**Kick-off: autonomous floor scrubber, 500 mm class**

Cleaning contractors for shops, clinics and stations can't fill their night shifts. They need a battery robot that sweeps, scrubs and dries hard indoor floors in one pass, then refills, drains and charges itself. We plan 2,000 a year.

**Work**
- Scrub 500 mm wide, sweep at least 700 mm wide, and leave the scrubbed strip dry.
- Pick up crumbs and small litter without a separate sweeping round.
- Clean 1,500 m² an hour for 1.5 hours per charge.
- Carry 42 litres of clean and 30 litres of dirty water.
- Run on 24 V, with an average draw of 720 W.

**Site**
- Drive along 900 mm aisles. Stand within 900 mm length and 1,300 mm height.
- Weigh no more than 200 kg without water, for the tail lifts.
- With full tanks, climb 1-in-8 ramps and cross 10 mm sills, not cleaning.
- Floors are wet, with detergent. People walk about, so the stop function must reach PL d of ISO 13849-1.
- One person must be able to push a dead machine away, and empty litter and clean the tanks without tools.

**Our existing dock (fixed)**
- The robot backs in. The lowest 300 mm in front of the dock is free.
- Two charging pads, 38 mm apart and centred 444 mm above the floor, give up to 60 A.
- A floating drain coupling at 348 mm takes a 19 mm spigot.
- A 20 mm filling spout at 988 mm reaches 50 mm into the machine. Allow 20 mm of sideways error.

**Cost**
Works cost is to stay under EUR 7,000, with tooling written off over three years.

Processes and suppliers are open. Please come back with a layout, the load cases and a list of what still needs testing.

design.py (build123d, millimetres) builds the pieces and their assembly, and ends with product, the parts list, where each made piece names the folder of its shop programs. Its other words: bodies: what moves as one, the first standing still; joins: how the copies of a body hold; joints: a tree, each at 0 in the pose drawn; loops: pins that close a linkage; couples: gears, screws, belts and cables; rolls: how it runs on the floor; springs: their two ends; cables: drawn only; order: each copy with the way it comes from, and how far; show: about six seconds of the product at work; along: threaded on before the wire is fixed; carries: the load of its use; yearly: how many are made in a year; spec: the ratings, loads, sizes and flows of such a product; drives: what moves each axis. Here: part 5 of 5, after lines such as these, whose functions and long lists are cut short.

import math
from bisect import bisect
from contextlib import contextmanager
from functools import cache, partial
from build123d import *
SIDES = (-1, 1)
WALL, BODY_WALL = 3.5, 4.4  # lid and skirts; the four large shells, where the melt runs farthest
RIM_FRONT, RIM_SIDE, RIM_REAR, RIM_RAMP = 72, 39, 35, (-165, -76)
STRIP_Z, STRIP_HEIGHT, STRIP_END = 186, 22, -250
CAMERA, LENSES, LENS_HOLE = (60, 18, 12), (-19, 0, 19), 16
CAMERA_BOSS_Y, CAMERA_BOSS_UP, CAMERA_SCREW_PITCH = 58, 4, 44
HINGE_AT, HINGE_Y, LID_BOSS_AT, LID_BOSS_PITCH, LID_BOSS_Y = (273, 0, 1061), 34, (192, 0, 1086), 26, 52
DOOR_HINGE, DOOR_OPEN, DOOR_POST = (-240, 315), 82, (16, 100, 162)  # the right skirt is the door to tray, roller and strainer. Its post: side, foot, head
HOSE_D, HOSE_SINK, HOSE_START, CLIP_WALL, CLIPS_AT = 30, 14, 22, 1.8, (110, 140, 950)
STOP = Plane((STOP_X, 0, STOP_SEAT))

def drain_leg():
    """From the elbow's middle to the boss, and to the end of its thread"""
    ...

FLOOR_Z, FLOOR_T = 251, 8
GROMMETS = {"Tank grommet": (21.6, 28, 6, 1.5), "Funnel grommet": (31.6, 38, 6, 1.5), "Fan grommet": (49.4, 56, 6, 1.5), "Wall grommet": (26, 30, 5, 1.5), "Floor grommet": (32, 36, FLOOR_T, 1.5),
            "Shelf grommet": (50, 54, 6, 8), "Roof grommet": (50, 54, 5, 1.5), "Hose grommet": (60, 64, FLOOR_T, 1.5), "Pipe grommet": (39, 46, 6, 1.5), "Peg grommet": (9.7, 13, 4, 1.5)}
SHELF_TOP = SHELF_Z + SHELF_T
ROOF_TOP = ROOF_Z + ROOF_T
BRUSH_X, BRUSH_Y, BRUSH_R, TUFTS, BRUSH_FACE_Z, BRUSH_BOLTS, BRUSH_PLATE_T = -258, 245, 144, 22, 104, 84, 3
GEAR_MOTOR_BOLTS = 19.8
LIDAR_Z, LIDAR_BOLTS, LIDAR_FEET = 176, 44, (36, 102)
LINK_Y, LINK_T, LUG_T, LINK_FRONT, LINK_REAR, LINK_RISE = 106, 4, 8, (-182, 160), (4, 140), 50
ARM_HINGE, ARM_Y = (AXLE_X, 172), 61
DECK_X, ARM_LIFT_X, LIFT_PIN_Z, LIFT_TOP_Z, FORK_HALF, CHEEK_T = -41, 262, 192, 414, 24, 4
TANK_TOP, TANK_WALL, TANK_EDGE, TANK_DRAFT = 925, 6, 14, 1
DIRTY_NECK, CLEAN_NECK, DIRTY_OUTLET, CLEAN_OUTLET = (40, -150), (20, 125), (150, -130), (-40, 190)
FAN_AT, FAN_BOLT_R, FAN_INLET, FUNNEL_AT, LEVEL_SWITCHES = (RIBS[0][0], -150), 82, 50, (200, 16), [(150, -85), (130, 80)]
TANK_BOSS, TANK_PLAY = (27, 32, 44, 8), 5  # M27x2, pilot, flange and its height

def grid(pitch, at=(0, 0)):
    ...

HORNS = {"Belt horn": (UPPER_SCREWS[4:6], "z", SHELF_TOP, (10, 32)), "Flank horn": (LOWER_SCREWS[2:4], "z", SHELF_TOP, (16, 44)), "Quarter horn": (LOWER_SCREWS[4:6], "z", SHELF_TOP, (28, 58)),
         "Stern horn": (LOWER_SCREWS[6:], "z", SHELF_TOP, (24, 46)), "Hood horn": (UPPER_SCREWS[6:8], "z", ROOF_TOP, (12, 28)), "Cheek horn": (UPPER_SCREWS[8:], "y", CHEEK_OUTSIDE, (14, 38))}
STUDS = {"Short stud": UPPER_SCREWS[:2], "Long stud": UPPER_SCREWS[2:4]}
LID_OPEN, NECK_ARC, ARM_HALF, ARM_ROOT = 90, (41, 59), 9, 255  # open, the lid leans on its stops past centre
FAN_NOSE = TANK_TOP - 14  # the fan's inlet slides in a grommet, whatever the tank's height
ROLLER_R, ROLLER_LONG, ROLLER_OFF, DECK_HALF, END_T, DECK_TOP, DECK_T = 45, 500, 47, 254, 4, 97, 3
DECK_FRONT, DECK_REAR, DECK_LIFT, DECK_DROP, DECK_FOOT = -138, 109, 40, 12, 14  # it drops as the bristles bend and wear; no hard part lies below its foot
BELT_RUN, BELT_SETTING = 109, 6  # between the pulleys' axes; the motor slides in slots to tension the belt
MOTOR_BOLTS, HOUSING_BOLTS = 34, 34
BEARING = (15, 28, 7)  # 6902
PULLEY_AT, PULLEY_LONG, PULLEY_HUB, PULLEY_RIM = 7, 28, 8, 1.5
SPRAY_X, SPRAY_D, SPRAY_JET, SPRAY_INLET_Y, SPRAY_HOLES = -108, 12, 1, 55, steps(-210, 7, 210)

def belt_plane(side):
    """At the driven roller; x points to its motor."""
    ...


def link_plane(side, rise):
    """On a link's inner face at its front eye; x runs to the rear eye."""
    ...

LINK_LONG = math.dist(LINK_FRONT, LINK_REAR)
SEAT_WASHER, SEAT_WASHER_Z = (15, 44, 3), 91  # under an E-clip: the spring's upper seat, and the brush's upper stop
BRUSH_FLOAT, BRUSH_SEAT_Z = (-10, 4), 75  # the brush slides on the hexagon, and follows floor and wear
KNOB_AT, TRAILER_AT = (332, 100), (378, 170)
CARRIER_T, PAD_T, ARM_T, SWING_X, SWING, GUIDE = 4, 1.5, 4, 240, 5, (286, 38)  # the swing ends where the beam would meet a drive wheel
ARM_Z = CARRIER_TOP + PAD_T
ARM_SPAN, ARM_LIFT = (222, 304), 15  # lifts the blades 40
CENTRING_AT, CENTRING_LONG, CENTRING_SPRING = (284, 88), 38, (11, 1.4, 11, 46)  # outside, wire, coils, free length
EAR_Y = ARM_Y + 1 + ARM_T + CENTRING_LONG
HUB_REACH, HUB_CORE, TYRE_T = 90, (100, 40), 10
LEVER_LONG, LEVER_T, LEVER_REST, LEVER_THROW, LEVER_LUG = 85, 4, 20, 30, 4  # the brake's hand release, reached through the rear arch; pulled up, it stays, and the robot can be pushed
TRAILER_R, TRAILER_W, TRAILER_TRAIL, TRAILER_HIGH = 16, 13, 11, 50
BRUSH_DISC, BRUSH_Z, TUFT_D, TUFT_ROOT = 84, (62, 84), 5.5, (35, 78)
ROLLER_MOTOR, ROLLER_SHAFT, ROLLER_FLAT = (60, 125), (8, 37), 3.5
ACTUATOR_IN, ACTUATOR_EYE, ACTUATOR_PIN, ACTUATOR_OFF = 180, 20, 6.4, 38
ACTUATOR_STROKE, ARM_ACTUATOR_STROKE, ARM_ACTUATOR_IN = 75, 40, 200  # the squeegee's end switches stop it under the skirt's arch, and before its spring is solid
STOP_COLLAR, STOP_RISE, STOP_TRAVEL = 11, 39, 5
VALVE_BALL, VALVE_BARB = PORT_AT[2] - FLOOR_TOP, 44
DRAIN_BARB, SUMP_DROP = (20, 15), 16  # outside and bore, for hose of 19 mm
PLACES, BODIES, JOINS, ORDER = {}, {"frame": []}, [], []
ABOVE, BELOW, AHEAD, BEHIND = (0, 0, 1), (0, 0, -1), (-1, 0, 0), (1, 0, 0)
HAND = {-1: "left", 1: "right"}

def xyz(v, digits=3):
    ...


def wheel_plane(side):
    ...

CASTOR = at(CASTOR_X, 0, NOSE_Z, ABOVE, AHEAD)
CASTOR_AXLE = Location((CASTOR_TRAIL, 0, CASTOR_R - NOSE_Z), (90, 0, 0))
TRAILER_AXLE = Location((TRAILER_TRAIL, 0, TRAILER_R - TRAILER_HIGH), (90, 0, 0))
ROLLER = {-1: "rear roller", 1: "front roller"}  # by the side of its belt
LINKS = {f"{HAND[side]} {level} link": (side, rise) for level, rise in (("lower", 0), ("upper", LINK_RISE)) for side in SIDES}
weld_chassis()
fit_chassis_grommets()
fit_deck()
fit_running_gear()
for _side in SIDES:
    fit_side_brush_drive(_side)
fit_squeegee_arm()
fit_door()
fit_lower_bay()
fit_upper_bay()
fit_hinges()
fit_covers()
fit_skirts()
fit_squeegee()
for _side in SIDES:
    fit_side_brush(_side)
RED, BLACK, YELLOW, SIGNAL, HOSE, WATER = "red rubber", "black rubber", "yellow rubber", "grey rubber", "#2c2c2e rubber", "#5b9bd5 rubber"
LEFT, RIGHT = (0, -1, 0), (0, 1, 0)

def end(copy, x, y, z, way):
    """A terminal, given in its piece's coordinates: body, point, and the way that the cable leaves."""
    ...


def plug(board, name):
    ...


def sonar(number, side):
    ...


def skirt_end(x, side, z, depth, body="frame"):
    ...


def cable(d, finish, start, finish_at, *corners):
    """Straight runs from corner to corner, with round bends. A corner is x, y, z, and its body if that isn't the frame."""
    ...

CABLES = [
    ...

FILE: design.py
    cable(14, WATER, end("Tank spigot-1", 0, 0, 30, ABOVE), end("Strainer-1", 16, 0, -FLOOR_T - 20, BELOW), (-40, 190, 415), (84, 234, 415)),
    cable(14, WATER, end("Strainer-1", -16, 0, -FLOOR_T - 20, BELOW), end("Pump-1", 43, 12, 74, ABOVE), (52, 234, 385), (-97, 178, 385)),
    cable(14, WATER, end("Pump-1", 23, -12, 74, ABOVE), end("Water valve-1", 0, 23, 44, ABOVE), (-75, 160, 395), (-75, 70, 395), (-295, 70, 395), (-295, -90, 395), (-205, -90, 395), (-205, 0, 395)),
    cable(25, HOSE, end("Sump elbow-1", 42, 0, -SUMP_DROP, BEHIND), end("Drain valve-1", 0, 0, VALVE_BALL + VALVE_BARB, ABOVE), (300, -130, 470)),
    cable(25, HOSE, end("Drain valve-1", 0, VALVE_BARB, VALVE_BALL, RIGHT), end("Port elbow-1", 44, 0, -15, BEHIND), (300, -65, 348)),
    cable(8, RED, end("Battery-1", -73, -214, 149, AHEAD), end("Main fuse-1", 24, 0, 40, ABOVE), (-240, -215, 410)),  # 16 mm2
    cable(8, RED, end("Main fuse-1", -24, 0, 40, ABOVE), end("Isolator-1", 0, 32, 20, RIGHT), (-290, -215, 480), (-225, -215, 480), (-225, -215, 965), (-225, 130, 965)),
    cable(8, RED, end("Isolator-1", 0, -32, 20, LEFT), end("Contactor-1", 0, 14, 74, ABOVE), (-70, 130, 965), (-70, 180, 965), (-195, 180, 965), (-195, 230, 965), (-195, 230, 575), (-315, 230, 575), (-315, 230, 420), (-265, 230, 420)),
    cable(8, RED, end("Contactor-1", 0, -14, 74, ABOVE), end("Contactor-2", 0, 14, 74, ABOVE), (-265, 201, 365), (-265, -131, 365)),
    cable(8, RED, end("Contactor-2", 0, -14, 74, ABOVE), end("Fuse block-1", 21, 26, 22, ABOVE), (-265, -159, 375), (-320, -130, 375), (-320, 130, 375), (-292, 161, 375)),  # drive rail
    cable(8, RED, end("Contactor-1", 0, 18, 68, RIGHT), end("Fuse block-1", 6, 26, 22, ABOVE), (-265, 270, 330), (-215, 270, 330), (-215, 145, 330), (-290, 145, 330)),  # logic rail
    cable(8, BLACK, end("Battery-1", -73, -214, 129, AHEAD), end("Fuse block-1", -9, 26, 22, ABOVE), (-230, -215, 390), (-230, -215, 330), (-230, 130, 330), (-290, 130, 330)),
    cable(9, BLACK, end("Fuse block-1", -24, 26, 22, ABOVE), end("Wheel driver-1", 58, 47, 18, ABOVE), (-290, 115, 340), (-230, 115, 340), (-230, 170, 340), (-320, 170, 340), (-320, 60, 340)),  # 2 x 6 mm2
    cable(8, RED, end("Charging contact-2", -28, 0, -9, BELOW), end("Battery-1", 73, -214, 149, BEHIND), (220, -30, 465), (220, -30, 410), (220, -215, 410)),
    cable(8, BLACK, end("Charging contact-1", 28, 0, -9, BELOW), end("Battery-1", 73, -214, 129, BEHIND), (285, 30, 425), (285, 30, 480), (285, -215, 480), (285, -215, 390)),
    cable(8, BLACK, end("Hub stator-1", 0, 0, -HUB_REACH, BELOW), end("Wheel driver-1", -30, -47, 18, ABOVE), (185, -125, 70), (235, -125, 70), (235, -125, 240), (235, -215, 240), (-140, -215, 240), (-140, -215, 320), (-230, -215, 320), (-230, -30, 320)),  # phases, encoder and brake
    cable(8, BLACK, end("Hub stator-2", 0, 0, -HUB_REACH, BELOW), end("Wheel driver-1", 30, -47, 18, ABOVE), (185, 75, 70), (235, 75, 70), (235, 75, 185), (-140, 75, 185), (-138, -78, 185), (-138, -78, 320), (-228, -55, 320), (-228, 30, 320)),
    cable(7, BLACK, end("Fuse block-1", -24, -26, 22, ABOVE), end("Roller driver-1", 25, 27.5, 18, ABOVE), (-240, 115, 320), (-240, -20, 320), (-160, -20, 320), (-160, -110, 320), (-210, -110, 320)),  # 2 x 2.5 mm2
    cable(7, BLACK, end("Fuse block-1", 21, -26, 22, ABOVE), end("Roller driver-2", -25, 27.5, 18, ABOVE), (-240, 160, 320), (-160, 160, 320), (-160, 205, 320), (-210, 205, 320), (-210, 110, 320)),
    cable(7, BLACK, end("Fuse block-1", -9, -26, 22, ABOVE), end("Vacuum fan-1", -46, 0, 75, AHEAD), (-240, 131, 340), (-222, -120, 340), (-215, -225, 340), (-215, -225, 965), (-215, -150, 965), (-215, -150, 1020)),
    cable(7, BLACK, end("Fuse block-1", 6, -26, 22, ABOVE), plug("Power board", "supply"), (-240, 145, 325), (-240, 205, 325), (-240, 205, 750), (-290, 205, 750), (-290, 150, 750)),
    cable(6, BLACK, end("Fuse block-1", 14, -33, 22, ABOVE), plug("Power board", "drive rail"), (-233, 154, 345), (-228, 232, 345), (-228, 232, 560), (-228, 215, 640), (-228, 200, 772), (-265, 200, 772), (-265, 150, 772)),
    cable(7, BLACK, plug("Power board", "link"), plug("Control board", "link"), (-255, 40, 750), (-255, -15, 750)),
    cable(4, BLACK, plug("Power board", "safety"), end("Safety controller-1", -28, -31, 18, ABOVE), (-258, 121, 792), (-258, -57, 834)),
    cable(5, YELLOW, end("Safety controller-1", -14, -31, 18, ABOVE), end("Contactor-1", 0, 29, 20, RIGHT), (-280, -71, 834), (-280, 70, 690), (-280, 70, 470), (-265, 280, 470), (-265, 280, 279)),  # coil and mirror contact
    cable(5, YELLOW, end("Safety controller-1", 28, -31, 18, ABOVE), end("Contactor-2", 0, 29, 20, RIGHT), (-280, -113, 834), (-280, -70, 690), (-280, -70, 420), (-280, -98, 390), (-280, -98, 310), (-265, -98, 279)),
    cable(4, YELLOW, end("Safety controller-1", 0, -31, 18, ABOVE), end("Lidar-1", 37, 0, 20, BEHIND), (-272, -85, 834), (-272, -75, 690), (-272, -75, 440), (-143, -90, 440), (-143, -90, 205), (-165, -60, 196), (-165, 0, 196)),  # safety outputs
    cable(5, BLACK, plug("Power board", "computer"), end("Computer-1", -75, 63, 18, ABOVE), (-270, 55, 710), (-270, 115, 710), (-270, 115, 665), (-270, 75, 665)),
    cable(4, BLACK, plug("Power board", "modem"), end("Modem-1", -18, -31, 18, ABOVE), (-250, 80, 710), (-250, 80, 835), (-250, 110, 835)),
    cable(4, BLACK, plug("Power board", "lidar"), end("Lidar-1", 37, 8, 16, BEHIND), (-272, 130, 708), (-272, 52, 690), (-272, 52, 440), (-142, 44, 310), (-142, 48, 190), (-170, 48, 190), (-170, 10, 190)),
    cable(5, SIGNAL, end("Computer-1", -60, -63, 18, ABOVE), end("Lidar-1", 37, -8, 16, BEHIND), (-255, 60, 535), (-255, 60, 405), (-105, 60, 405), (-105, -10, 405), (-105, -10, 280), (-65, -10, 280), (-65, -10, 230), (-145, -10, 230), (-145, -10, 190)),  # Ethernet
    cable(5, SIGNAL, end("Computer-1", -45, 63, 18, ABOVE), end("Modem-1", 18, -31, 18, ABOVE), (-260, 45, 665), (-260, 45, 760), (-260, 5, 760), (-260, 5, 835), (-260, 70, 835)),
    cable(4, SIGNAL, end("Computer-1", 30, -63, 18, ABOVE), end("Speaker-1", 0, 32, 15, RIGHT), (-250, -30, 535), (-250, -60, 535), (-250, -60, 475), (-126, -85, 475), (-126, -85, 232), (-95, -55, 232), (-95, 130, 235)),
    cable(4, SIGNAL, end("Computer-1", 75, 63, 18, ABOVE), plug("Control board", "computer"), (-250, -75, 665), (-250, -105, 665), (-250, -105, 790), (-250, -50, 790)),  # CAN
    cable(4, BLACK, end("Computer-1", -5, 63, 18, ABOVE), end("Depth camera-1", 20, 9, -6, RIGHT), (-275, 5, 665), (-275, -110, 665), (-275, -110, 1045), (-275, -20, 1045)),  # USB 3
    cable(4, BLACK, end("Computer-1", 10, 63, 18, ABOVE), end("Depth camera-2", 30, 0, -6, BEHIND), (-265, -10, 665), (-265, -115, 665), (-265, -115, 935), (-285, -78, 967)),
    cable(4, BLACK, end("Computer-1", 40, 63, 18, ABOVE), end("Depth camera-3", 0, 0, -12, BELOW), (-255, -40, 665), (-255, -240, 665), (-185, -240, 665), (-185, -240, 950), (-150, -232, 965), (-132, -236, 1000), (-119, -261, 987)),
    cable(4, BLACK, end("Computer-1", -32, 63, 18, ABOVE), end("Depth camera-4", 0, 0, -12, BELOW), (-250, 30, 665), (-250, 30, 695), (-215, 30, 695), (-215, 195, 695), (-215, 195, 925), (-185, 240, 925), (-185, 240, 953), (-150, 232, 965), (-132, 236, 1000), (-119, 261, 987)),
    cable(4, BLACK, end("Computer-1", -10, -63, 18, ABOVE), end("Depth camera-5", -30, 0, -6, AHEAD), (-265, 10, 522), (-265, -62, 522), (-265, -62, 478), (-200, -80, 478), (340, -80, 478), (336, -80, 650), (330, -60, 743)),
    cable(4, SIGNAL, plug("Control board", "battery"), end("Battery-1", -59, -214, 89, AHEAD), (-270, -65, 710), (-270, -65, 480), (-270, -165, 480), (5, -165, 480), (5, -165, 350), (5, -215, 350)),
    cable(4, SIGNAL, plug("Control board", "wheel driver"), end("Wheel driver-1", 0, -47, 18, ABOVE), (-250, -80, 710), (-250, -80, 670), (-280, -80, 670), (-280, -45, 670), (-280, -45, 330), (-280, 0, 330), (-230, 0, 330)),
    cable(3, SIGNAL, plug("Control board", "rear roller"), end("Roller driver-1", -20, 27.5, 18, ABOVE), (-250, -125, 710), (-250, -205, 710), (-230, -205, 710), (-230, -205, 345), (-230, -155, 345), (-210, -155, 345)),
    cable(3, SIGNAL, plug("Control board", "front roller"), end("Roller driver-2", 20, 27.5, 18, ABOVE), (-250, -45, 710), (-250, -45, 670), (-230, -45, 670), (-230, 200, 670), (-230, 200, 310), (-210, 200, 310), (-210, 155, 310)),
    cable(3, SIGNAL, plug("Control board", "fan"), end("Vacuum fan-1", -46, 0, 100, AHEAD), (-250, -105, 792), (-255, -150, 815), (-255, -150, 990), (-225, -150, 1045)),
    cable(5, BLACK, plug("Control board", "deck lift"), end("Actuator case-1", -34, 0, 14, BELOW), (-270, -110, 710), (-270, -50, 710), (-270, -50, 480), (-270, 0, 480), (-75, 0, 480)),
    cable(5, BLACK, plug("Control board", "squeegee lift"), end("Arm actuator case-1", -34, 0, 14, BELOW), (-272, -94, 708), (-272, -66, 680), (-272, -66, 480), (228, -65, 480), (228, 0, 480)),
    cable(4, BLACK, plug("Control board", "left brush"), end("Brush motor-1", 17.7, 0, -85, BEHIND), (-250, -150, 710), (-250, -150, 660), (-220, -150, 660), (-220, -205, 660), (-220, -205, 320), (-145, -205, 320), (-145, -205, 190), (-180, -205, 190), (-180, -245, 190)),
    cable(4, BLACK, plug("Control board", "right brush"), end("Brush motor-2", 17.7, 0, -85, BEHIND), (-255, -20, 710), (-255, -20, 680), (-225, -20, 680), (-225, 210, 680), (-225, 210, 315), (-145, 210, 315), (-145, 210, 190), (-190, 210, 190), (-190, 245, 190)),
    cable(4, BLACK, plug("Control board", "pump"), end("Pump-1", -30, 0, 48, ABOVE), (-245, -35, 710), (-245, -35, 675), (-275, -35, 675), (-275, 75, 675), (-275, 75, 380), (-85, 75, 380), (-85, 105, 380)),
    cable(4, BLACK, plug("Control board", "water valve"), end("Water valve-1", 0, 0, 66, ABOVE), (-270, -55, 710), (-270, 45, 710), (-270, 45, 480), (-180, 45, 480), (-180, 0, 480)),
    cable(4, BLACK, plug("Control board", "drain valve"), end("Drain valve-1", 0, -31, 30, LEFT), (-245, -135, 710), (-245, -135, 650), (-215, -135, 650), (-215, -210, 650), (-215, -210, 470), (280, -205, 470), (300, -190, 430), (300, -190, 289)),
    cable(4, SIGNAL, plug("Control board", "dirty level"), end("Level probe-1", 0, 0, 24, ABOVE), (-258, -80, 792), (-258, -80, 960), (-200, -55, 1005), (-60, -50, 1005), (100, -50, 975), (150, -85, 975)),
    cable(4, SIGNAL, plug("Control board", "clean level"), end("Level probe-2", 0, 0, 24, ABOVE), (-252, -68, 792), (-252, -75, 830), (-255, -75, 985), (-255, 62, 985), (100, 62, 985), (130, 80, 985)),
    cable(4, SIGNAL, plug("Control board", "beacon"), end("Beacon base-1", 0, 0, -14, BELOW), (-255, -92, 792), (-260, -92, 930), (-260, -85, 1000), (-260, 0, 1000)),
    cable(3, SIGNAL, plug("Control board", "left drop sensor"), end("Range sensor-1", 0, 0, -14, BELOW), (-240, -130, 790), (-240, -130, 640), (-240, -205, 640), (-240, -205, 405)),
    cable(3, SIGNAL, plug("Control board", "right drop sensor"), end("Range sensor-2", 0, 0, -14, BELOW), (-270, -40, 790), (-270, 50, 790), (-270, 50, 405), (-270, 205, 405)),
    cable(3, BLACK, plug("Control board", "light strip"), skirt_end(-290, -1, STRIP_Z, WALL + 2), (-245, -110, 790), (-245, -110, 680), (-242, -228, 680), (-242, -228, 335), (-140, -200, 335), (-140, -200, 185), (-285, -200, 185)),
    cable(2.5, BLACK, end("Safety controller-1", 14, -31, 18, ABOVE), skirt_end(-180, -1, RIM_FRONT - 1.6, 0), (-245, -99, 834), (-245, -120, 815), (-245, -120, 640), (-215, -120, 640), (-215, -205, 640), (-215, -205, 390), (-125, -205, 390), (-125, -205, 210), (-125, -315, 210), (-125, -315, 70), (-180, -315, 70)),  # the three edges lie in a chain, with a plug at each seam
    cable(2.5, BLACK, skirt_end(-172, -1, RIM_FRONT - 1.6, 0), skirt_end(-202, -1, RIM_FRONT - 1.6, 0)),
    cable(2.5, BLACK, skirt_end(-172, 1, RIM_FRONT - 1.6, 0, "door"), skirt_end(-215, 1, RIM_FRONT - 1.6, 0), (-172, 322, 70, "door"), (-176, 315, 91, "door"), (-190, 278, 91, "door"), (-221, 257, 91, "door"), (-235, 297, 91, "door"), (-245, 312, 70), (-215, 318, 70)),  # along the door's hinge
    cable(3, SIGNAL, plug("Control board", "left sonars"), sonar(2, -1), (-270, -145, 790), (-270, -125, 790), (-270, -125, 550), (-270, -155, 550)),  # left sonar bus
    cable(3, SIGNAL, sonar(2, 1), sonar(1, -1)),
    cable(3, SIGNAL, sonar(1, 1), sonar(5, -1), (-315, -135, 550), (-315, -135, 510), (-290, -225, 510), (-225, -225, 510), (-225, -225, 535)),
    cable(3, SIGNAL, sonar(5, 1), sonar(6, -1)),
    cable(3, SIGNAL, sonar(6, 1), sonar(9, -1), (-225, -255, 560), (-160, -255, 560), (-160, -275, 560), (-35, -275, 560), (-35, -275, 535)),
    cable(3, SIGNAL, sonar(9, 1), sonar(10, -1)),
    cable(3, SIGNAL, sonar(10, 1), sonar(13, -1), (-36, -280, 564), (0, -280, 564), (0, -280, 503), (60, -280, 503), (120, -291, 503), (120, -291, 478), (120, -175, 478), (312, -160, 481), (312, -104, 484)),
    cable(3, SIGNAL, plug("Control board", "right sonars"), sonar(3, -1), (-265, -25, 790), (-265, 140, 790), (-265, 140, 550), (-265, 160, 550)),  # right sonar bus
    cable(3, SIGNAL, sonar(3, 1), sonar(4, -1)),
    cable(3, SIGNAL, sonar(4, 1), sonar(8, -1), (-255, 130, 550), (-255, 130, 580), (-255, 215, 580), (-225, 215, 580), (-225, 215, 560)),
    cable(3, SIGNAL, sonar(8, 1), sonar(7, -1)),
    cable(3, SIGNAL, sonar(7, 1), sonar(12, -1), (-225, 270, 535), (5, 270, 535), (5, 270, 560), (-35, 270, 560)),
    cable(3, SIGNAL, sonar(12, 1), sonar(11, -1)),
    cable(3, SIGNAL, sonar(11, 1), sonar(14, -1), (-35, 278, 540), (120, 291, 540), (120, 291, 475), (120, 175, 475), (312, 140, 475), (312, 100, 484)),
]


# ---------------------------------------------------------------- Product
STEEL, STAINLESS, GREY, DARK_GREY, WHITE = "mild steel S235", "stainless steel 304", "#a4a5ab plastic", "#6d6e75 plastic", "#ececec plastic"
MADE = [
    ("ABS", GREY, ["Hood", "Lid", "Left pod", "Right pod", "Hose clip"]),
    ("ABS", WHITE, ["Front shell", "Upper rear shell", "Lower rear shell", "Sonar housing", "Seam strap"]),
    ("ABS", DARK_GREY, ["Front skirt", "Left skirt", "Right skirt", "Rear skirt"]),
    ("ABS", "black plastic", ["Belt cover", "Grip cup"]),
    ("PC", "#fafcff plastic", ["Light strip"]),
    ("PC", WHITE, ["Contact block"]),
    ("TPE", WHITE, ["Slit flap"]),
    ("acrylic", "#141416 plastic", ["Camera window", "Pod window"]),
    ("PP", "black plastic", ["Litter tray", "Debris basket", "Fill funnel"]),
    ("ABS", "#2a5db0 plastic", ["Tank cover"]),
    ("HDPE", "#55585c plastic", ["Dirty tank"]),
    ("HDPE", "#e4e6df plastic", ["Clean tank", "Tank spigot", "Overflow pipe", "Exhaust pipe"]),
    ("acetal (POM)", "white plastic", ["Wear pad", "Plunger guide"]),
    ("foam", "black rubber", ["Tank pad", "Battery pad", "Cover gasket"]),
    ("rubber NR", "#d9746f rubber", ["Front blade", "Rear blade"]),
    ("copper", "copper", ["Charging contact"]),
    ("FR4", "green plastic", ["Control board", "Power board"]),
    ("spring steel", "zinc steel", ["Press spring"]),
    (STEEL, "black paint", ["Floor plate", "Axle post", "Crossbar", "Arm lug", "Axle block", "Vee wall", "Link hanger", "Nose plate", "Skirt bracket", "Shell bracket", "Actuator cheek", "Skirt stay", "Side wall", "Shelf leg", "Shelf", "Bulkhead",
                            "Side post", "Rear post", "Roof plate", "Hinge cheek", "Battery stop", "Battery strap", "Lidar bracket", "Brush bracket", "Handle bracket", "Handle gusset", "Camera bracket", "Contact bracket", "Lid rest", "Axle cap",
                            *HORNS, *STUDS, "Rim prop", "Door post", "Rear camera bracket"]),
    (STAINLESS, "stainless steel", ["Left hinge arm", "Right hinge arm", "Water port", "Deck hood", "Left end plate", "Right end plate", "Idler door", "Tray rail", "Spray bar", "Spray inlet", "Deck lug",
                                    "Lift link", "Spring bridge", "Spring seat", "Clevis", "Drive shaft", "Idler shaft", "Centring spring", "Beam top", "Beam front wall", "Beam rear wall", "Beam end", "Front band",
                                    "Long band", "Short band", "Castor ear", "Squeegee carrier", "Squeegee arm", "Band clamp", "Door arm", "Door plate", "Brush spring"]),
    (STAINLESS, "black paint", ["Suction box", "Box wall", "Hose stub"]),
    (STAINLESS, "chrome", ["Handle tube", "Handle standoff", "Handle cap"]),
    ("aluminium 6061-T6", "aluminium", ["Bearing housing", "Brush hub"]),
]
COARSE = {3: 0.5, 4: 0.7, 5: 0.8, 6: 1, 8: 1.25, 20: 1.5, 22: 1.5, 27: 2, 44: 2}


def thread(d, start, end, male=False):
    return {"male": male, "d": d, "pitch": COARSE[d], "from": list(start), "to": list(end)}


def tapped(d, points, z0, z1):
    return [thread(d, (*point, z0), (*point, z1)) for point in points]


def bought(name, material, finish, grams, threads=None, **more):
    return {"bought": name, "material": material, "finish": finish, "grams": grams, **({"threads": threads} if threads else {}), **more}


HUB_MOTOR = "hub servo motor 140 mm with 5:1 planetary gear, 24 V 250 W, 15 N m, 35 N m peak, 4096-count encoder, spring brake with latching hand release, IP65"
SWIVEL_CASTOR = "double ball race plate castor, black, wheel 100 x 32 polyurethane, trail 38, 150 kg"
STEM_CASTOR = "swivel castor 32 x 13, stem M8 x 24, stainless, 20 kg"
BRUSH_MOTOR = "splash-proof planetary gear motor, 36 mm, shaft seal, 24 V 25 W, 110 rpm, 1.5 N m"
BRUSHLESS = "brushless motor 60 mm, 24 V 250 W, 2000 rpm, 1.2 N m, Hall sensors, IP65"
ACTUATOR = "electric linear actuator 24 V 30 W, 750 N, 10 mm/s, stroke {}, {} closed, self-locking, with end switches and potentiometer, IP65"
DECK_ACTUATOR, ARM_ACTUATOR = ACTUATOR.format(ACTUATOR_STROKE, ACTUATOR_IN), ACTUATOR.format(ARM_ACTUATOR_STROKE, ARM_ACTUATOR_IN)
STOP_BUTTON = "compact emergency stop switch IP65, 22 mm, 40 mm head, twist release, 2 NC, 24 V 2 A"
BEACON_LAMP = "LED signal dome 44 mm, blue, 24 V 1 W"
BUMPER = "safety contact edge 16 x 10, EPDM, through-wired, a lead at each end, {} long"
LAST_BUMPER = "safety contact edge 16 x 10, EPDM, 8k2 end resistor, {} long"
BOUGHT = {
    "Hub stator": bought(HUB_MOTOR, "steel", "black paint", 2400), "Hub rotor": bought(HUB_MOTOR, "aluminium", "black paint", 810), "Hub tyre": bought(HUB_MOTOR, "polyurethane", "black plastic", 280),
    "Brake lever": bought(HUB_MOTOR, "steel", "black paint", 75),
    "Castor plate": bought(SWIVEL_CASTOR, "steel", "black paint", 295), "Castor fork": bought(SWIVEL_CASTOR, "steel", "black paint", 304), "Castor wheel": bought(SWIVEL_CASTOR, "polyurethane", "black plastic", 198),
    "Trailer stem": bought(STEM_CASTOR, "stainless steel", "stainless steel", 21, [thread(8, (0, 0, 0), (0, 0, 24), True)]),
    "Trailer fork": bought(STEM_CASTOR, "stainless steel", "stainless steel", 30), "Trailer wheel": bought(STEM_CASTOR, "polyurethane", "grey plastic", 10),
    "Brush motor": bought(BRUSH_MOTOR, "steel", "zinc steel", 390, tapped(3, grid((GEAR_MOTOR_BOLTS, GEAR_MOTOR_BOLTS)), 0, -8)), "Brush motor shaft": bought(BRUSH_MOTOR, "steel", "steel", 40),
    "Roller motor": bought(BRUSHLESS, "aluminium and steel", "black paint", 1500, tapped(4, grid((MOTOR_BOLTS, MOTOR_BOLTS)), 0, -8)), "Roller motor shaft": bought(BRUSHLESS, "steel", "steel", 48),
    "Side brush": bought("side brush 290 mm, 22 nylon tufts, hexagon socket 19", "PA6", "black plastic", 190),
    "Roller brush": bought("roller brush 90 x 500, nylon bristles on a PP core, hexagon sockets 24", "PA6", "#2b2d33 plastic", 900),
    "Large pulley": bought("timing pulley HTD 5M, 32 teeth, no flanges, 15 mm belt, bore 15, keyway", "aluminium 6061", "aluminium", 96, [thread(4, (-BEARING[0] / 2, 0, PULLEY_HUB / 2), (-14, 0, PULLEY_HUB / 2))]),

    "Small pulley": bought("timing pulley HTD 5M, 14 teeth, 15 mm belt, bore 8", "aluminium 6061", "aluminium", 21, [thread(4, (ROLLER_SHAFT[0] / 2, 0, PULLEY_HUB / 2), (10, 0, PULLEY_HUB / 2))]),
    "Toothed belt": bought("timing belt round-tooth 5 mm, 15 wide, endless, 335 long, 67 teeth", "rubber", "black rubber", 18, flexible=True),
    "Parallel key": bought("parallel key DIN 6885 A 5 x 5 x 18", "stainless steel", "stainless steel", 3.3),
    "Actuator case": bought(DECK_ACTUATOR, "aluminium and zinc", "aluminium", 720), "Actuator rod": bought(DECK_ACTUATOR, "stainless steel", "chrome", 235),
    "Arm actuator case": bought(ARM_ACTUATOR, "aluminium and zinc", "aluminium", 750), "Arm actuator rod": bought(ARM_ACTUATOR, "stainless steel", "chrome", 265),
    "Lidar": bought("2D safety lidar 270 deg, 25 m, two safety outputs, Ethernet, 12 V 4 W", "aluminium", "black paint", 250, tapped(4, grid((LIDAR_BOLTS, LIDAR_BOLTS)), 0, 8)),
    "Depth camera": bought("depth camera 60 x 18 x 12, USB 3, 5 V 2 W", "aluminium", "black paint", 30, tapped(3, grid((CAMERA_SCREW_PITCH, 0)), -CAMERA[2], 6 - CAMERA[2])),
    "Range sensor": bought("infrared time-of-flight drop sensor, 5 V 0.6 W", "ABS", "black plastic", 18),
    "Sonar": bought("sealed ultrasonic sensor 19 mm, 40 kHz, 5 V 0.1 W", "aluminium", WHITE, 9),
    "Battery": bought("LiFePO4 battery 24 V 60 Ah in a steel case, with protection board, fused charging plug, thermistors and CAN", "steel", "#24407a paint", 16000),
    "Wheel driver": bought("dual servo driver 24 V, 2 x 15 A, 30 A peak, brake outputs, CAN", "aluminium", "black paint", 450),
    "Roller driver": bought("brushless driver 24 V 20 A, Hall inputs, CAN", "aluminium", "black paint", 220),
    "Contactor": bought("sealed contactor 24 V coil, 100 A, mirror contact, terminal boots", "PA6", "black plastic", 380),
    "Main fuse": bought("bolt-down fuse 80 A 32 V in its covered holder", "PA6", "black plastic", 110),
    "Fuse block": bought("blade fuse block 32 V with two feeds and a negative bus; fuses 40 A, 3 x 20 A, 2 x 15 A, under a cover", "PA6", "black plastic", 190),
    "Isolator": bought("battery isolator switch 24 V 100 A", "PA6", "red plastic", 210),
    "Computer": bought("fanless navigation computer with inertial unit, 9 to 36 V, 45 W, 6 USB 3, Ethernet, CAN", "aluminium", "aluminium", 1600),
    "Safety controller": bought("safety controller PL d, 24 V 3 W: two-channel, contact edge and OSSD inputs, two outputs with contactor monitoring", "aluminium", "#e0b400 paint", 220),
    "Modem": bought("4G and Wi-Fi router 12 V 4 W", "aluminium", "black paint", 180),
    "Speaker": bought("waterproof boxed speaker 8 ohm 5 W", "ABS", "black plastic", 110),
    "Pump": bought("diaphragm pump 24 V 20 W, 1.5 l/min, 10 mm barbs", "PP", "black plastic", 520),
    "Water valve": bought("solenoid water valve 24 V 5 W, shut when off, 10 mm barbs", "PA6", "white plastic", 130),
    "Drain valve": bought("motorised angle ball valve DN15, 24 V 5 W, shuts when off, IP67, 19 mm barbs", "PA6", "white plastic", 320),
    "Strainer": bought("bowl strainer 80 mesh with stop cock, 10 mm barbs", "PP", "grey plastic", 110),
    "Vacuum fan": bought("brushless wet vacuum fan 24 V 350 W, 14 kPa, with driver and muffler", "aluminium and steel", "zinc steel", 2300, [thread(44, (0, 0, FAN_NOSE - ROOF_TOP), (0, 0, FAN_NOSE - ROOF_TOP + 16))]),
    "Float cage": bought("ball float shut-off in its cage, M44x2", "PP", "white plastic", 35, [thread(44, (0, 0, 0), (0, 0, 12), True)]),
    "Level probe": bought("reed-chain level sender 400 mm, sliding float, 1 to 10 kilohm, push-in bung", "PP", "white plastic", 45),
    "Cover elbow": bought("push-in hose elbow 32 mm", "rubber EPDM", "black rubber", 20), "Breather": bought("push-in breather plug 32 mm", "rubber EPDM", "black rubber", 18),
    **{name: bought(f"flanged push-in grommet, bore {round(bore)}, hole {hole}, plate {t}", "rubber EPDM", "black rubber", round((hole * hole - bore * bore) * (t + 2 * high) / 1100, 1)) for name, (bore, hole, t, high) in GROMMETS.items()},
    "Tank boss": bought("spin-weld tank fitting, female M27x2", "HDPE", "#55585c plastic", 8, [thread(27, (0, 0, -TANK_WALL), (0, 0, TANK_BOSS[3]))]),
    "Drain elbow": bought("swivel hose elbow M27x2 with O-ring, long leg, 25 mm barb", "PP", "#8b8c90 plastic", 18, [thread(27, (0, 0, -drain_leg()[0]), (0, 0, -drain_leg()[1]), True)]),
    "Sump elbow": bought("swivel hose elbow M27x2 with O-ring, 19 mm barb", "PP", "grey plastic", 14, [thread(27, (0, 0, 0), (0, 0, 13), True)]),
    "Exhaust elbow": bought("rubber hose elbow, 90 degrees, bore 38", "rubber EPDM", "black rubber", 38),
    "Contact sleeve": bought("round spacer M5 x 3, outside 12, tinned brass", "brass", "brass", 2.3),
    "Drain hose": bought("drain hose 30 mm with end stopper, 1 m", "rubber", "#8b8c90 rubber", 240, tube=HOSE_D),
    "Port elbow": bought("hose elbow M20x1.5, 19 mm barb", "PA6", "black plastic", 14, [thread(20, (0, 0, 0), (0, 0, -9))]),
    "Touch screen": bought("10.1 inch touch display with cover glass, HDMI and USB, 12 V 6 W", "glass", "#2a2a2c plastic", 520),
    "Stop button": bought(STOP_BUTTON, "PA6", "black plastic", 42, [thread(22, (0, 0, -13), (0, 0, -0.5), True)]), "Stop head": bought(STOP_BUTTON, "PA6", "red plastic", 14),
    "Stop nut": bought("panel nut M22x1.5", "PA6", "grey plastic", 4, [thread(22, (0, 0, 0), (0, 0, 6))]),
    "Beacon base": bought(BEACON_LAMP, "PC", WHITE, 12), "Beacon lens": bought(BEACON_LAMP, "PC", "#1b74e0 plastic", 8),
    "LED tape": bought("self-adhesive LED tape 10 mm, 24 V 8 W, 0.8 m", "silicone", "white plastic", 20),
    "Front bumper edge": bought(BUMPER.format(950), "rubber EPDM", "black rubber", 130),
    "Left bumper edge": bought(BUMPER.format(320), "rubber EPDM", "black rubber", 45), "Right bumper edge": bought(LAST_BUMPER.format(320), "rubber EPDM", "black rubber", 45),
    "Toggle latch": bought("toggle latch 72 x 20, wire bail, weld-on, 500 N", STAINLESS, "blackened steel", 24), "Catch plate": bought("weld-on catch plate 22 x 14", STAINLESS, "stainless steel", 4),
    "Squeegee knob": bought("star knob 40, M8x16 stud, DIN 6336", "PA6", "black plastic", 29, [thread(8, (0, 0, 0), (0, 0, -16), True)]),
    "Tray knob": bought("star knob 32, M6x12 stud, DIN 6336", "PA6", "black plastic", 15, [thread(6, (0, 0, 0), (0, 0, -12), True)]),
    "Idler knob": bought("star knob 32, M6x16 stud, DIN 6336", "PA6", "black plastic", 16, [thread(6, (0, 0, 0), (0, 0, -16), True)]),
    "Door magnet": bought("countersunk pot magnet 16 x 4.5 for M4, 40 N", "steel", "zinc steel", 6), "Strike plate": bought("steel counterplate for a pot magnet, 16 x 1.5", "steel", "zinc steel", 2.2),
    "Pivot screw": bought("shoulder screw 10 x 6, M8, stainless", "stainless steel", "stainless steel", 17, [thread(8, (0, 0, 0), (0, 0, -9), True)]),
    "Plunger screw": bought("shoulder screw 10 x 50, M8, ISO 7379, stainless", "stainless steel", "stainless steel", 45, [thread(8, (0, 0, 0), (0, 0, -13), True)]),
    "Pivot bush": bought("flanged plain bush 10 x 12 x 6, flange 18, plastic", "filled pa6 with solid lubricant", "dark grey plastic", 0.5),
    "Pin spacer": bought("round spacer M6 x 13.5, bore 6.4, outside 12, nylon", "PA6", "white plastic", 1.2),
    "Weld nut": bought("hexagon weld nut DIN 929 M6", "steel", "black paint", 3, [thread(6, (0, 0, 0), (0, 0, 5))]),
    "Deck nut": bought("hexagon weld nut DIN 929 M6, stainless", STAINLESS, "stainless steel", 3, [thread(6, (0, 0, 0), (0, 0, 5))]),
    "Beam nut": bought("hexagon weld nut DIN 929 M8, stainless", STAINLESS, "stainless steel", 6, [thread(8, (0, 0, 0), (0, 0, 6.5))]),
    "Seat washer": bought("large washer DIN 9021 M14, 44 x 3", "stainless steel", "stainless steel", 32),
    "Friction washer": bought("plastic washer M8, 8.4 x 24 x 2, wide, nylon", "PA6", "white plastic", 0.9),
    "Hinge washer": bought("large washer ISO 7093 M8, 24 x 2", "stainless steel", "stainless steel", 6.3),
    "Disc spring": bought("disc spring DIN 2093 A, 16 x 8.2 x 0.9, 1010 N, stainless", "stainless steel", "stainless steel", 1.05),
    "Tray washer": bought("penny washer M6, 30 x 1.5", "stainless steel", "stainless steel", 8),
    "Wide washer": bought("large washer DIN 9021 M5, 15 x 1.2", "stainless steel", "stainless steel", 1.5),
    "Large washer": bought("large washer DIN 440 M6, 22 x 2", "stainless steel", "stainless steel", 5.4),
}
# Stainless, and set with threadlocker unless they have a lock nut; the bearings are sealed on both sides and set with retaining compound.
STANDARD = {"Set screw": "ISO4026 M4x6", "Button screw": "ISO7380 M4x10", "Sunk screw M4x10": "ISO10642 M4x10", "Sunk screw M4x12": "ISO10642 M4x12", "Sunk screw M4x16": "ISO10642 M4x16", "Lock nut M4": "ISO10511 M4", "Lock nut M6": "ISO10511 M6",
            "Lock nut M8": "ISO10511 M8", "Nut M8": "ISO4032 M8", "Thin nut M8": "ISO4035 M8", "Port nut": "ISO4035 M20x1.5", "Washer M4": "ISO7089 M4",
            "Standoff": "STANDOFF M3x10", "E-clip": "DIN6799 12", "Bearing outer ring": "BEARING 6902", "Bearing inner ring": "BEARING 6902",
            **{name: "ISO4762 " + name.split()[-1] for name in PLACES if name.startswith("Cap screw")}}
OTHER_STANDARD = {"Insert": {"bought": "INSERT M4x8"}, "Rubber foot": {"bought": "FOOT 10x3"},
                  "Cap screw M6x65": {"bought": "ISO4762 M6x65", "material": "alloy steel 10.9", "finish": "zinc steel"}}  # the actuators' pins


def joint(name, on, moves, point, axis, span=None, kind="hinge", **more):
    return {"name": name, "type": kind, "on": on, "moves": moves, "at": xyz(point), "axis": xyz(axis, 5), **({"range": list(span)} if span else {}), **more}


def drive(name, fixed, moving, copy, rated, peak, speed, **more):
    return {"joint": name, "by": [f"{fixed}-{copy}", f"{moving}-{copy}"], "rated": rated, "peak": peak, "speed": speed, **more}


ACROSS = (0, 1, 0)
LINK_SWING = 2 * math.degrees(math.asin(DECK_LIFT / 2 / LINK_LONG))
LINK_DROP = LINK_SWING / 2 - math.degrees(math.asin((DECK_LIFT / 2 + DECK_DROP) / LINK_LONG))
ARM_STROKE, ARM_DROP = (-2.6, 19.5), -1.9  # down, the blades lie over
JOINTS = [joint("castor swivel", "frame", "castor fork", CASTOR.origin, ABOVE), joint("castor wheel", "castor fork", "castor wheel", (CASTOR.location * CASTOR_AXLE).position, ACROSS)]
LOOPS, COUPLES, DRIVES = [], [], []
for name, (side, rise) in LINKS.items():
    front, rear = (link_plane(side, rise).from_local_coords((x, 0, LINK_T / 2)) for x in (0, LINK_LONG))
    JOINTS.append(joint(name, "frame", name, front, (0, -1, 0), (LINK_DROP, LINK_SWING)))
    if name == "left lower link":
        JOINTS.append(joint("deck level", name, "deck", rear, ACROSS, (LINK_DROP, LINK_SWING)))
    else:
        LOOPS.append({"between": [name, "deck"], "at": xyz(rear), "axis": ACROSS})
JOINTS += [joint("squeegee arm", "frame", "squeegee arm", (ARM_HINGE[0], 0, ARM_HINGE[1]), (0, -1, 0), (ARM_DROP, ARM_LIFT)), joint("squeegee swing", "squeegee arm", "squeegee", (SWING_X, 0, ARM_Z), ABOVE, (-SWING, SWING))]
for unit, name, x, lifted, stroke, swing in (("Actuator", "deck", DECK_X, "deck", (-DECK_DROP, DECK_LIFT), (-0.4, 0.5)), ("Arm actuator", "squeegee", ARM_LIFT_X, "squeegee arm", ARM_STROKE, (-0.3, 2.4))):
    JOINTS += [joint(name + " actuator", "frame", name + " actuator", (x, 0, LIFT_TOP_Z), ACROSS, swing), joint(name + " lift", name + " actuator", name + " rod", (x, 0, LIFT_PIN_Z), ABOVE, stroke, "slide")]
    LOOPS.append({"between": [name + " rod", lifted], "at": [x, 0, LIFT_PIN_Z], "axis": ACROSS})
    DRIVES.append(drive(name + " lift", unit + " case", unit + " rod", 1, 750, 750, 10))
for copy, (side, hand) in enumerate(HAND.items(), 1):
    roller, belt, trailer = ROLLER[side], belt_plane(side), Pos(TRAILER_AT[0], side * TRAILER_AT[1], TRAILER_HIGH)
    JOINTS += [joint(f"{hand} wheel", "frame", f"{hand} wheel", wheel_plane(side).origin, (0, -1, 0)), joint(f"{hand} brush", "frame", f"{hand} brush", (BRUSH_X, side * BRUSH_Y, BRUSH_FACE_Z), (0, 0, side)),
               joint(f"{hand} brush float", f"{hand} brush", f"{hand} brush disc", (BRUSH_X, side * BRUSH_Y, BRUSH_Z[0]), ABOVE, BRUSH_FLOAT, "slide"),
               joint(f"{hand} brake release", "frame", f"{hand} brake lever", wheel_plane(side).origin, (0, -1, 0), (0, LEVER_THROW), holds_by=[f"Hub stator-{copy}", f"Brake lever-{copy}"]),
               joint(roller, "deck", roller, belt.origin, belt.z_dir), joint(roller + " motor", "deck", roller + " motor", belt.from_local_coords((BELT_RUN, 0, 0)), belt.z_dir),
               joint(f"{hand} trailer swivel", "squeegee", f"{hand} trailer fork", trailer.position, ABOVE), joint(f"{hand} trailer wheel", f"{hand} trailer fork", f"{hand} trailer wheel", (trailer * TRAILER_AXLE).position, ACROSS)]
    COUPLES.append({"follows": roller + " motor", "drive": roller, "between": [f"Small pulley-{copy}", f"Large pulley-{copy}"], "belt": f"Toothed belt-{copy}"})
    DRIVES += [drive(f"{hand} wheel", "Hub stator", "Hub rotor", copy, 15, 35, 820, brake=True), drive(f"{hand} brush", "Brush motor", "Brush motor shaft", copy, 1.5, 2.5, 660),
               drive(roller, "Roller motor", "Roller motor shaft", copy, 2.7, 4, 5250)]
JOINTS += [joint("lid", "frame", "lid", HINGE_AT, ACROSS, (0, LID_OPEN), holds_by=["Friction washer-1", "Left hinge arm-1"]),
           joint("door", "frame", "door", (*DOOR_HINGE, DOOR_POST[2]), ABOVE, (0, DOOR_OPEN), holds_by=["Door magnet-1", "Strike plate-1"]),
           joint("stop", "lid", "stop head", STOP.origin, BELOW, (0, STOP_TRAVEL), "slide", holds_by=["Stop button-1", "Stop head-1"])]
BRUSHING = lambda turns: {"left brush": 360 * turns, "right brush": 360 * turns, "front roller": -1080 * turns, "rear roller": -1080 * turns}

product = {
    "name": "Autonomous floor scrubber",
    "yearly": 2000,
    "pieces": {**{name: {"folder": name.lower().replace(" ", "_"), "material": material, "finish": finish} for material, finish, names in MADE for name in names}, **BOUGHT,
               **{name: {"bought": size, "material": "stainless steel", "finish": "stainless steel"} for name, size in STANDARD.items()}, **OTHER_STANDARD},
    "bodies": BODIES,
    "joins": JOINS,
    "joints": JOINTS,
    "loops": LOOPS,
    "couples": COUPLES,
    "drives": DRIVES,
    "rolls": {"along": [-1, 0, 0], "wheels": [["left wheel", "Hub tyre-1"], ["right wheel", "Hub tyre-2"], ["castor wheel", "Castor wheel-1"]]},
    "springs": [{"copy": f"Centring spring-{copy}", "from": ["squeegee arm", [CENTRING_AT[0], side * (EAR_Y - CENTRING_LONG), CENTRING_AT[1]]], "to": ["squeegee", [CENTRING_AT[0], side * EAR_Y, CENTRING_AT[1]]]} for copy, side in enumerate(SIDES, 1)]
               + [{"copy": f"Brush spring-{copy}", "from": [f"{hand} brush", [BRUSH_X, side * BRUSH_Y, SEAT_WASHER_Z]], "to": [f"{hand} brush disc", [BRUSH_X, side * BRUSH_Y, BRUSH_SEAT_Z]]} for copy, (side, hand) in enumerate(HAND.items(), 1)],
    "cables": CABLES,
    "order": ORDER,
    "show": [{"move": {"deck lift": DECK_LIFT, "squeegee lift": ARM_STROKE[1]}, "seconds": 0.8}, {"move": {"lid": LID_OPEN, "door": DOOR_OPEN}, "seconds": 0.8}, {"move": {"lid": 0, "door": 0, "deck lift": 0, "squeegee lift": 0}, "seconds": 0.9}, {"light": True, "seconds": 0.3},
             {"move": {"roll": 500, "squeegee swing": SWING, **BRUSHING(2)}, "seconds": 1.8, "steady": True}, {"move": {"roll": 1000, "squeegee swing": 0, **BRUSHING(4)}, "seconds": 1.8, "steady": True}],
    "carries": [{"on": ["Clean tank-1"], "newtons": 420}, {"on": ["Dirty tank-1"], "newtons": 300}],
    "spec": {"size": [800, 800, 1200], "grams": 180000, "volts": 24, "watts": 720,
             "flows": [{"of": "water", "bar": 0.05, "in": [*FUNNEL_AT, TANK_TOP + 10], "out": [*CLEAN_OUTLET, SHELF_TOP - 25], "bore": 6},
                       {"of": "water", "bar": 1, "in": [SPRAY_X, SPRAY_INLET_Y, DECK_TOP + SPRAY_D + 15], "out": [SPRAY_X, SPRAY_HOLES[0], DECK_TOP - 1], "bore": 0.8}]},
}
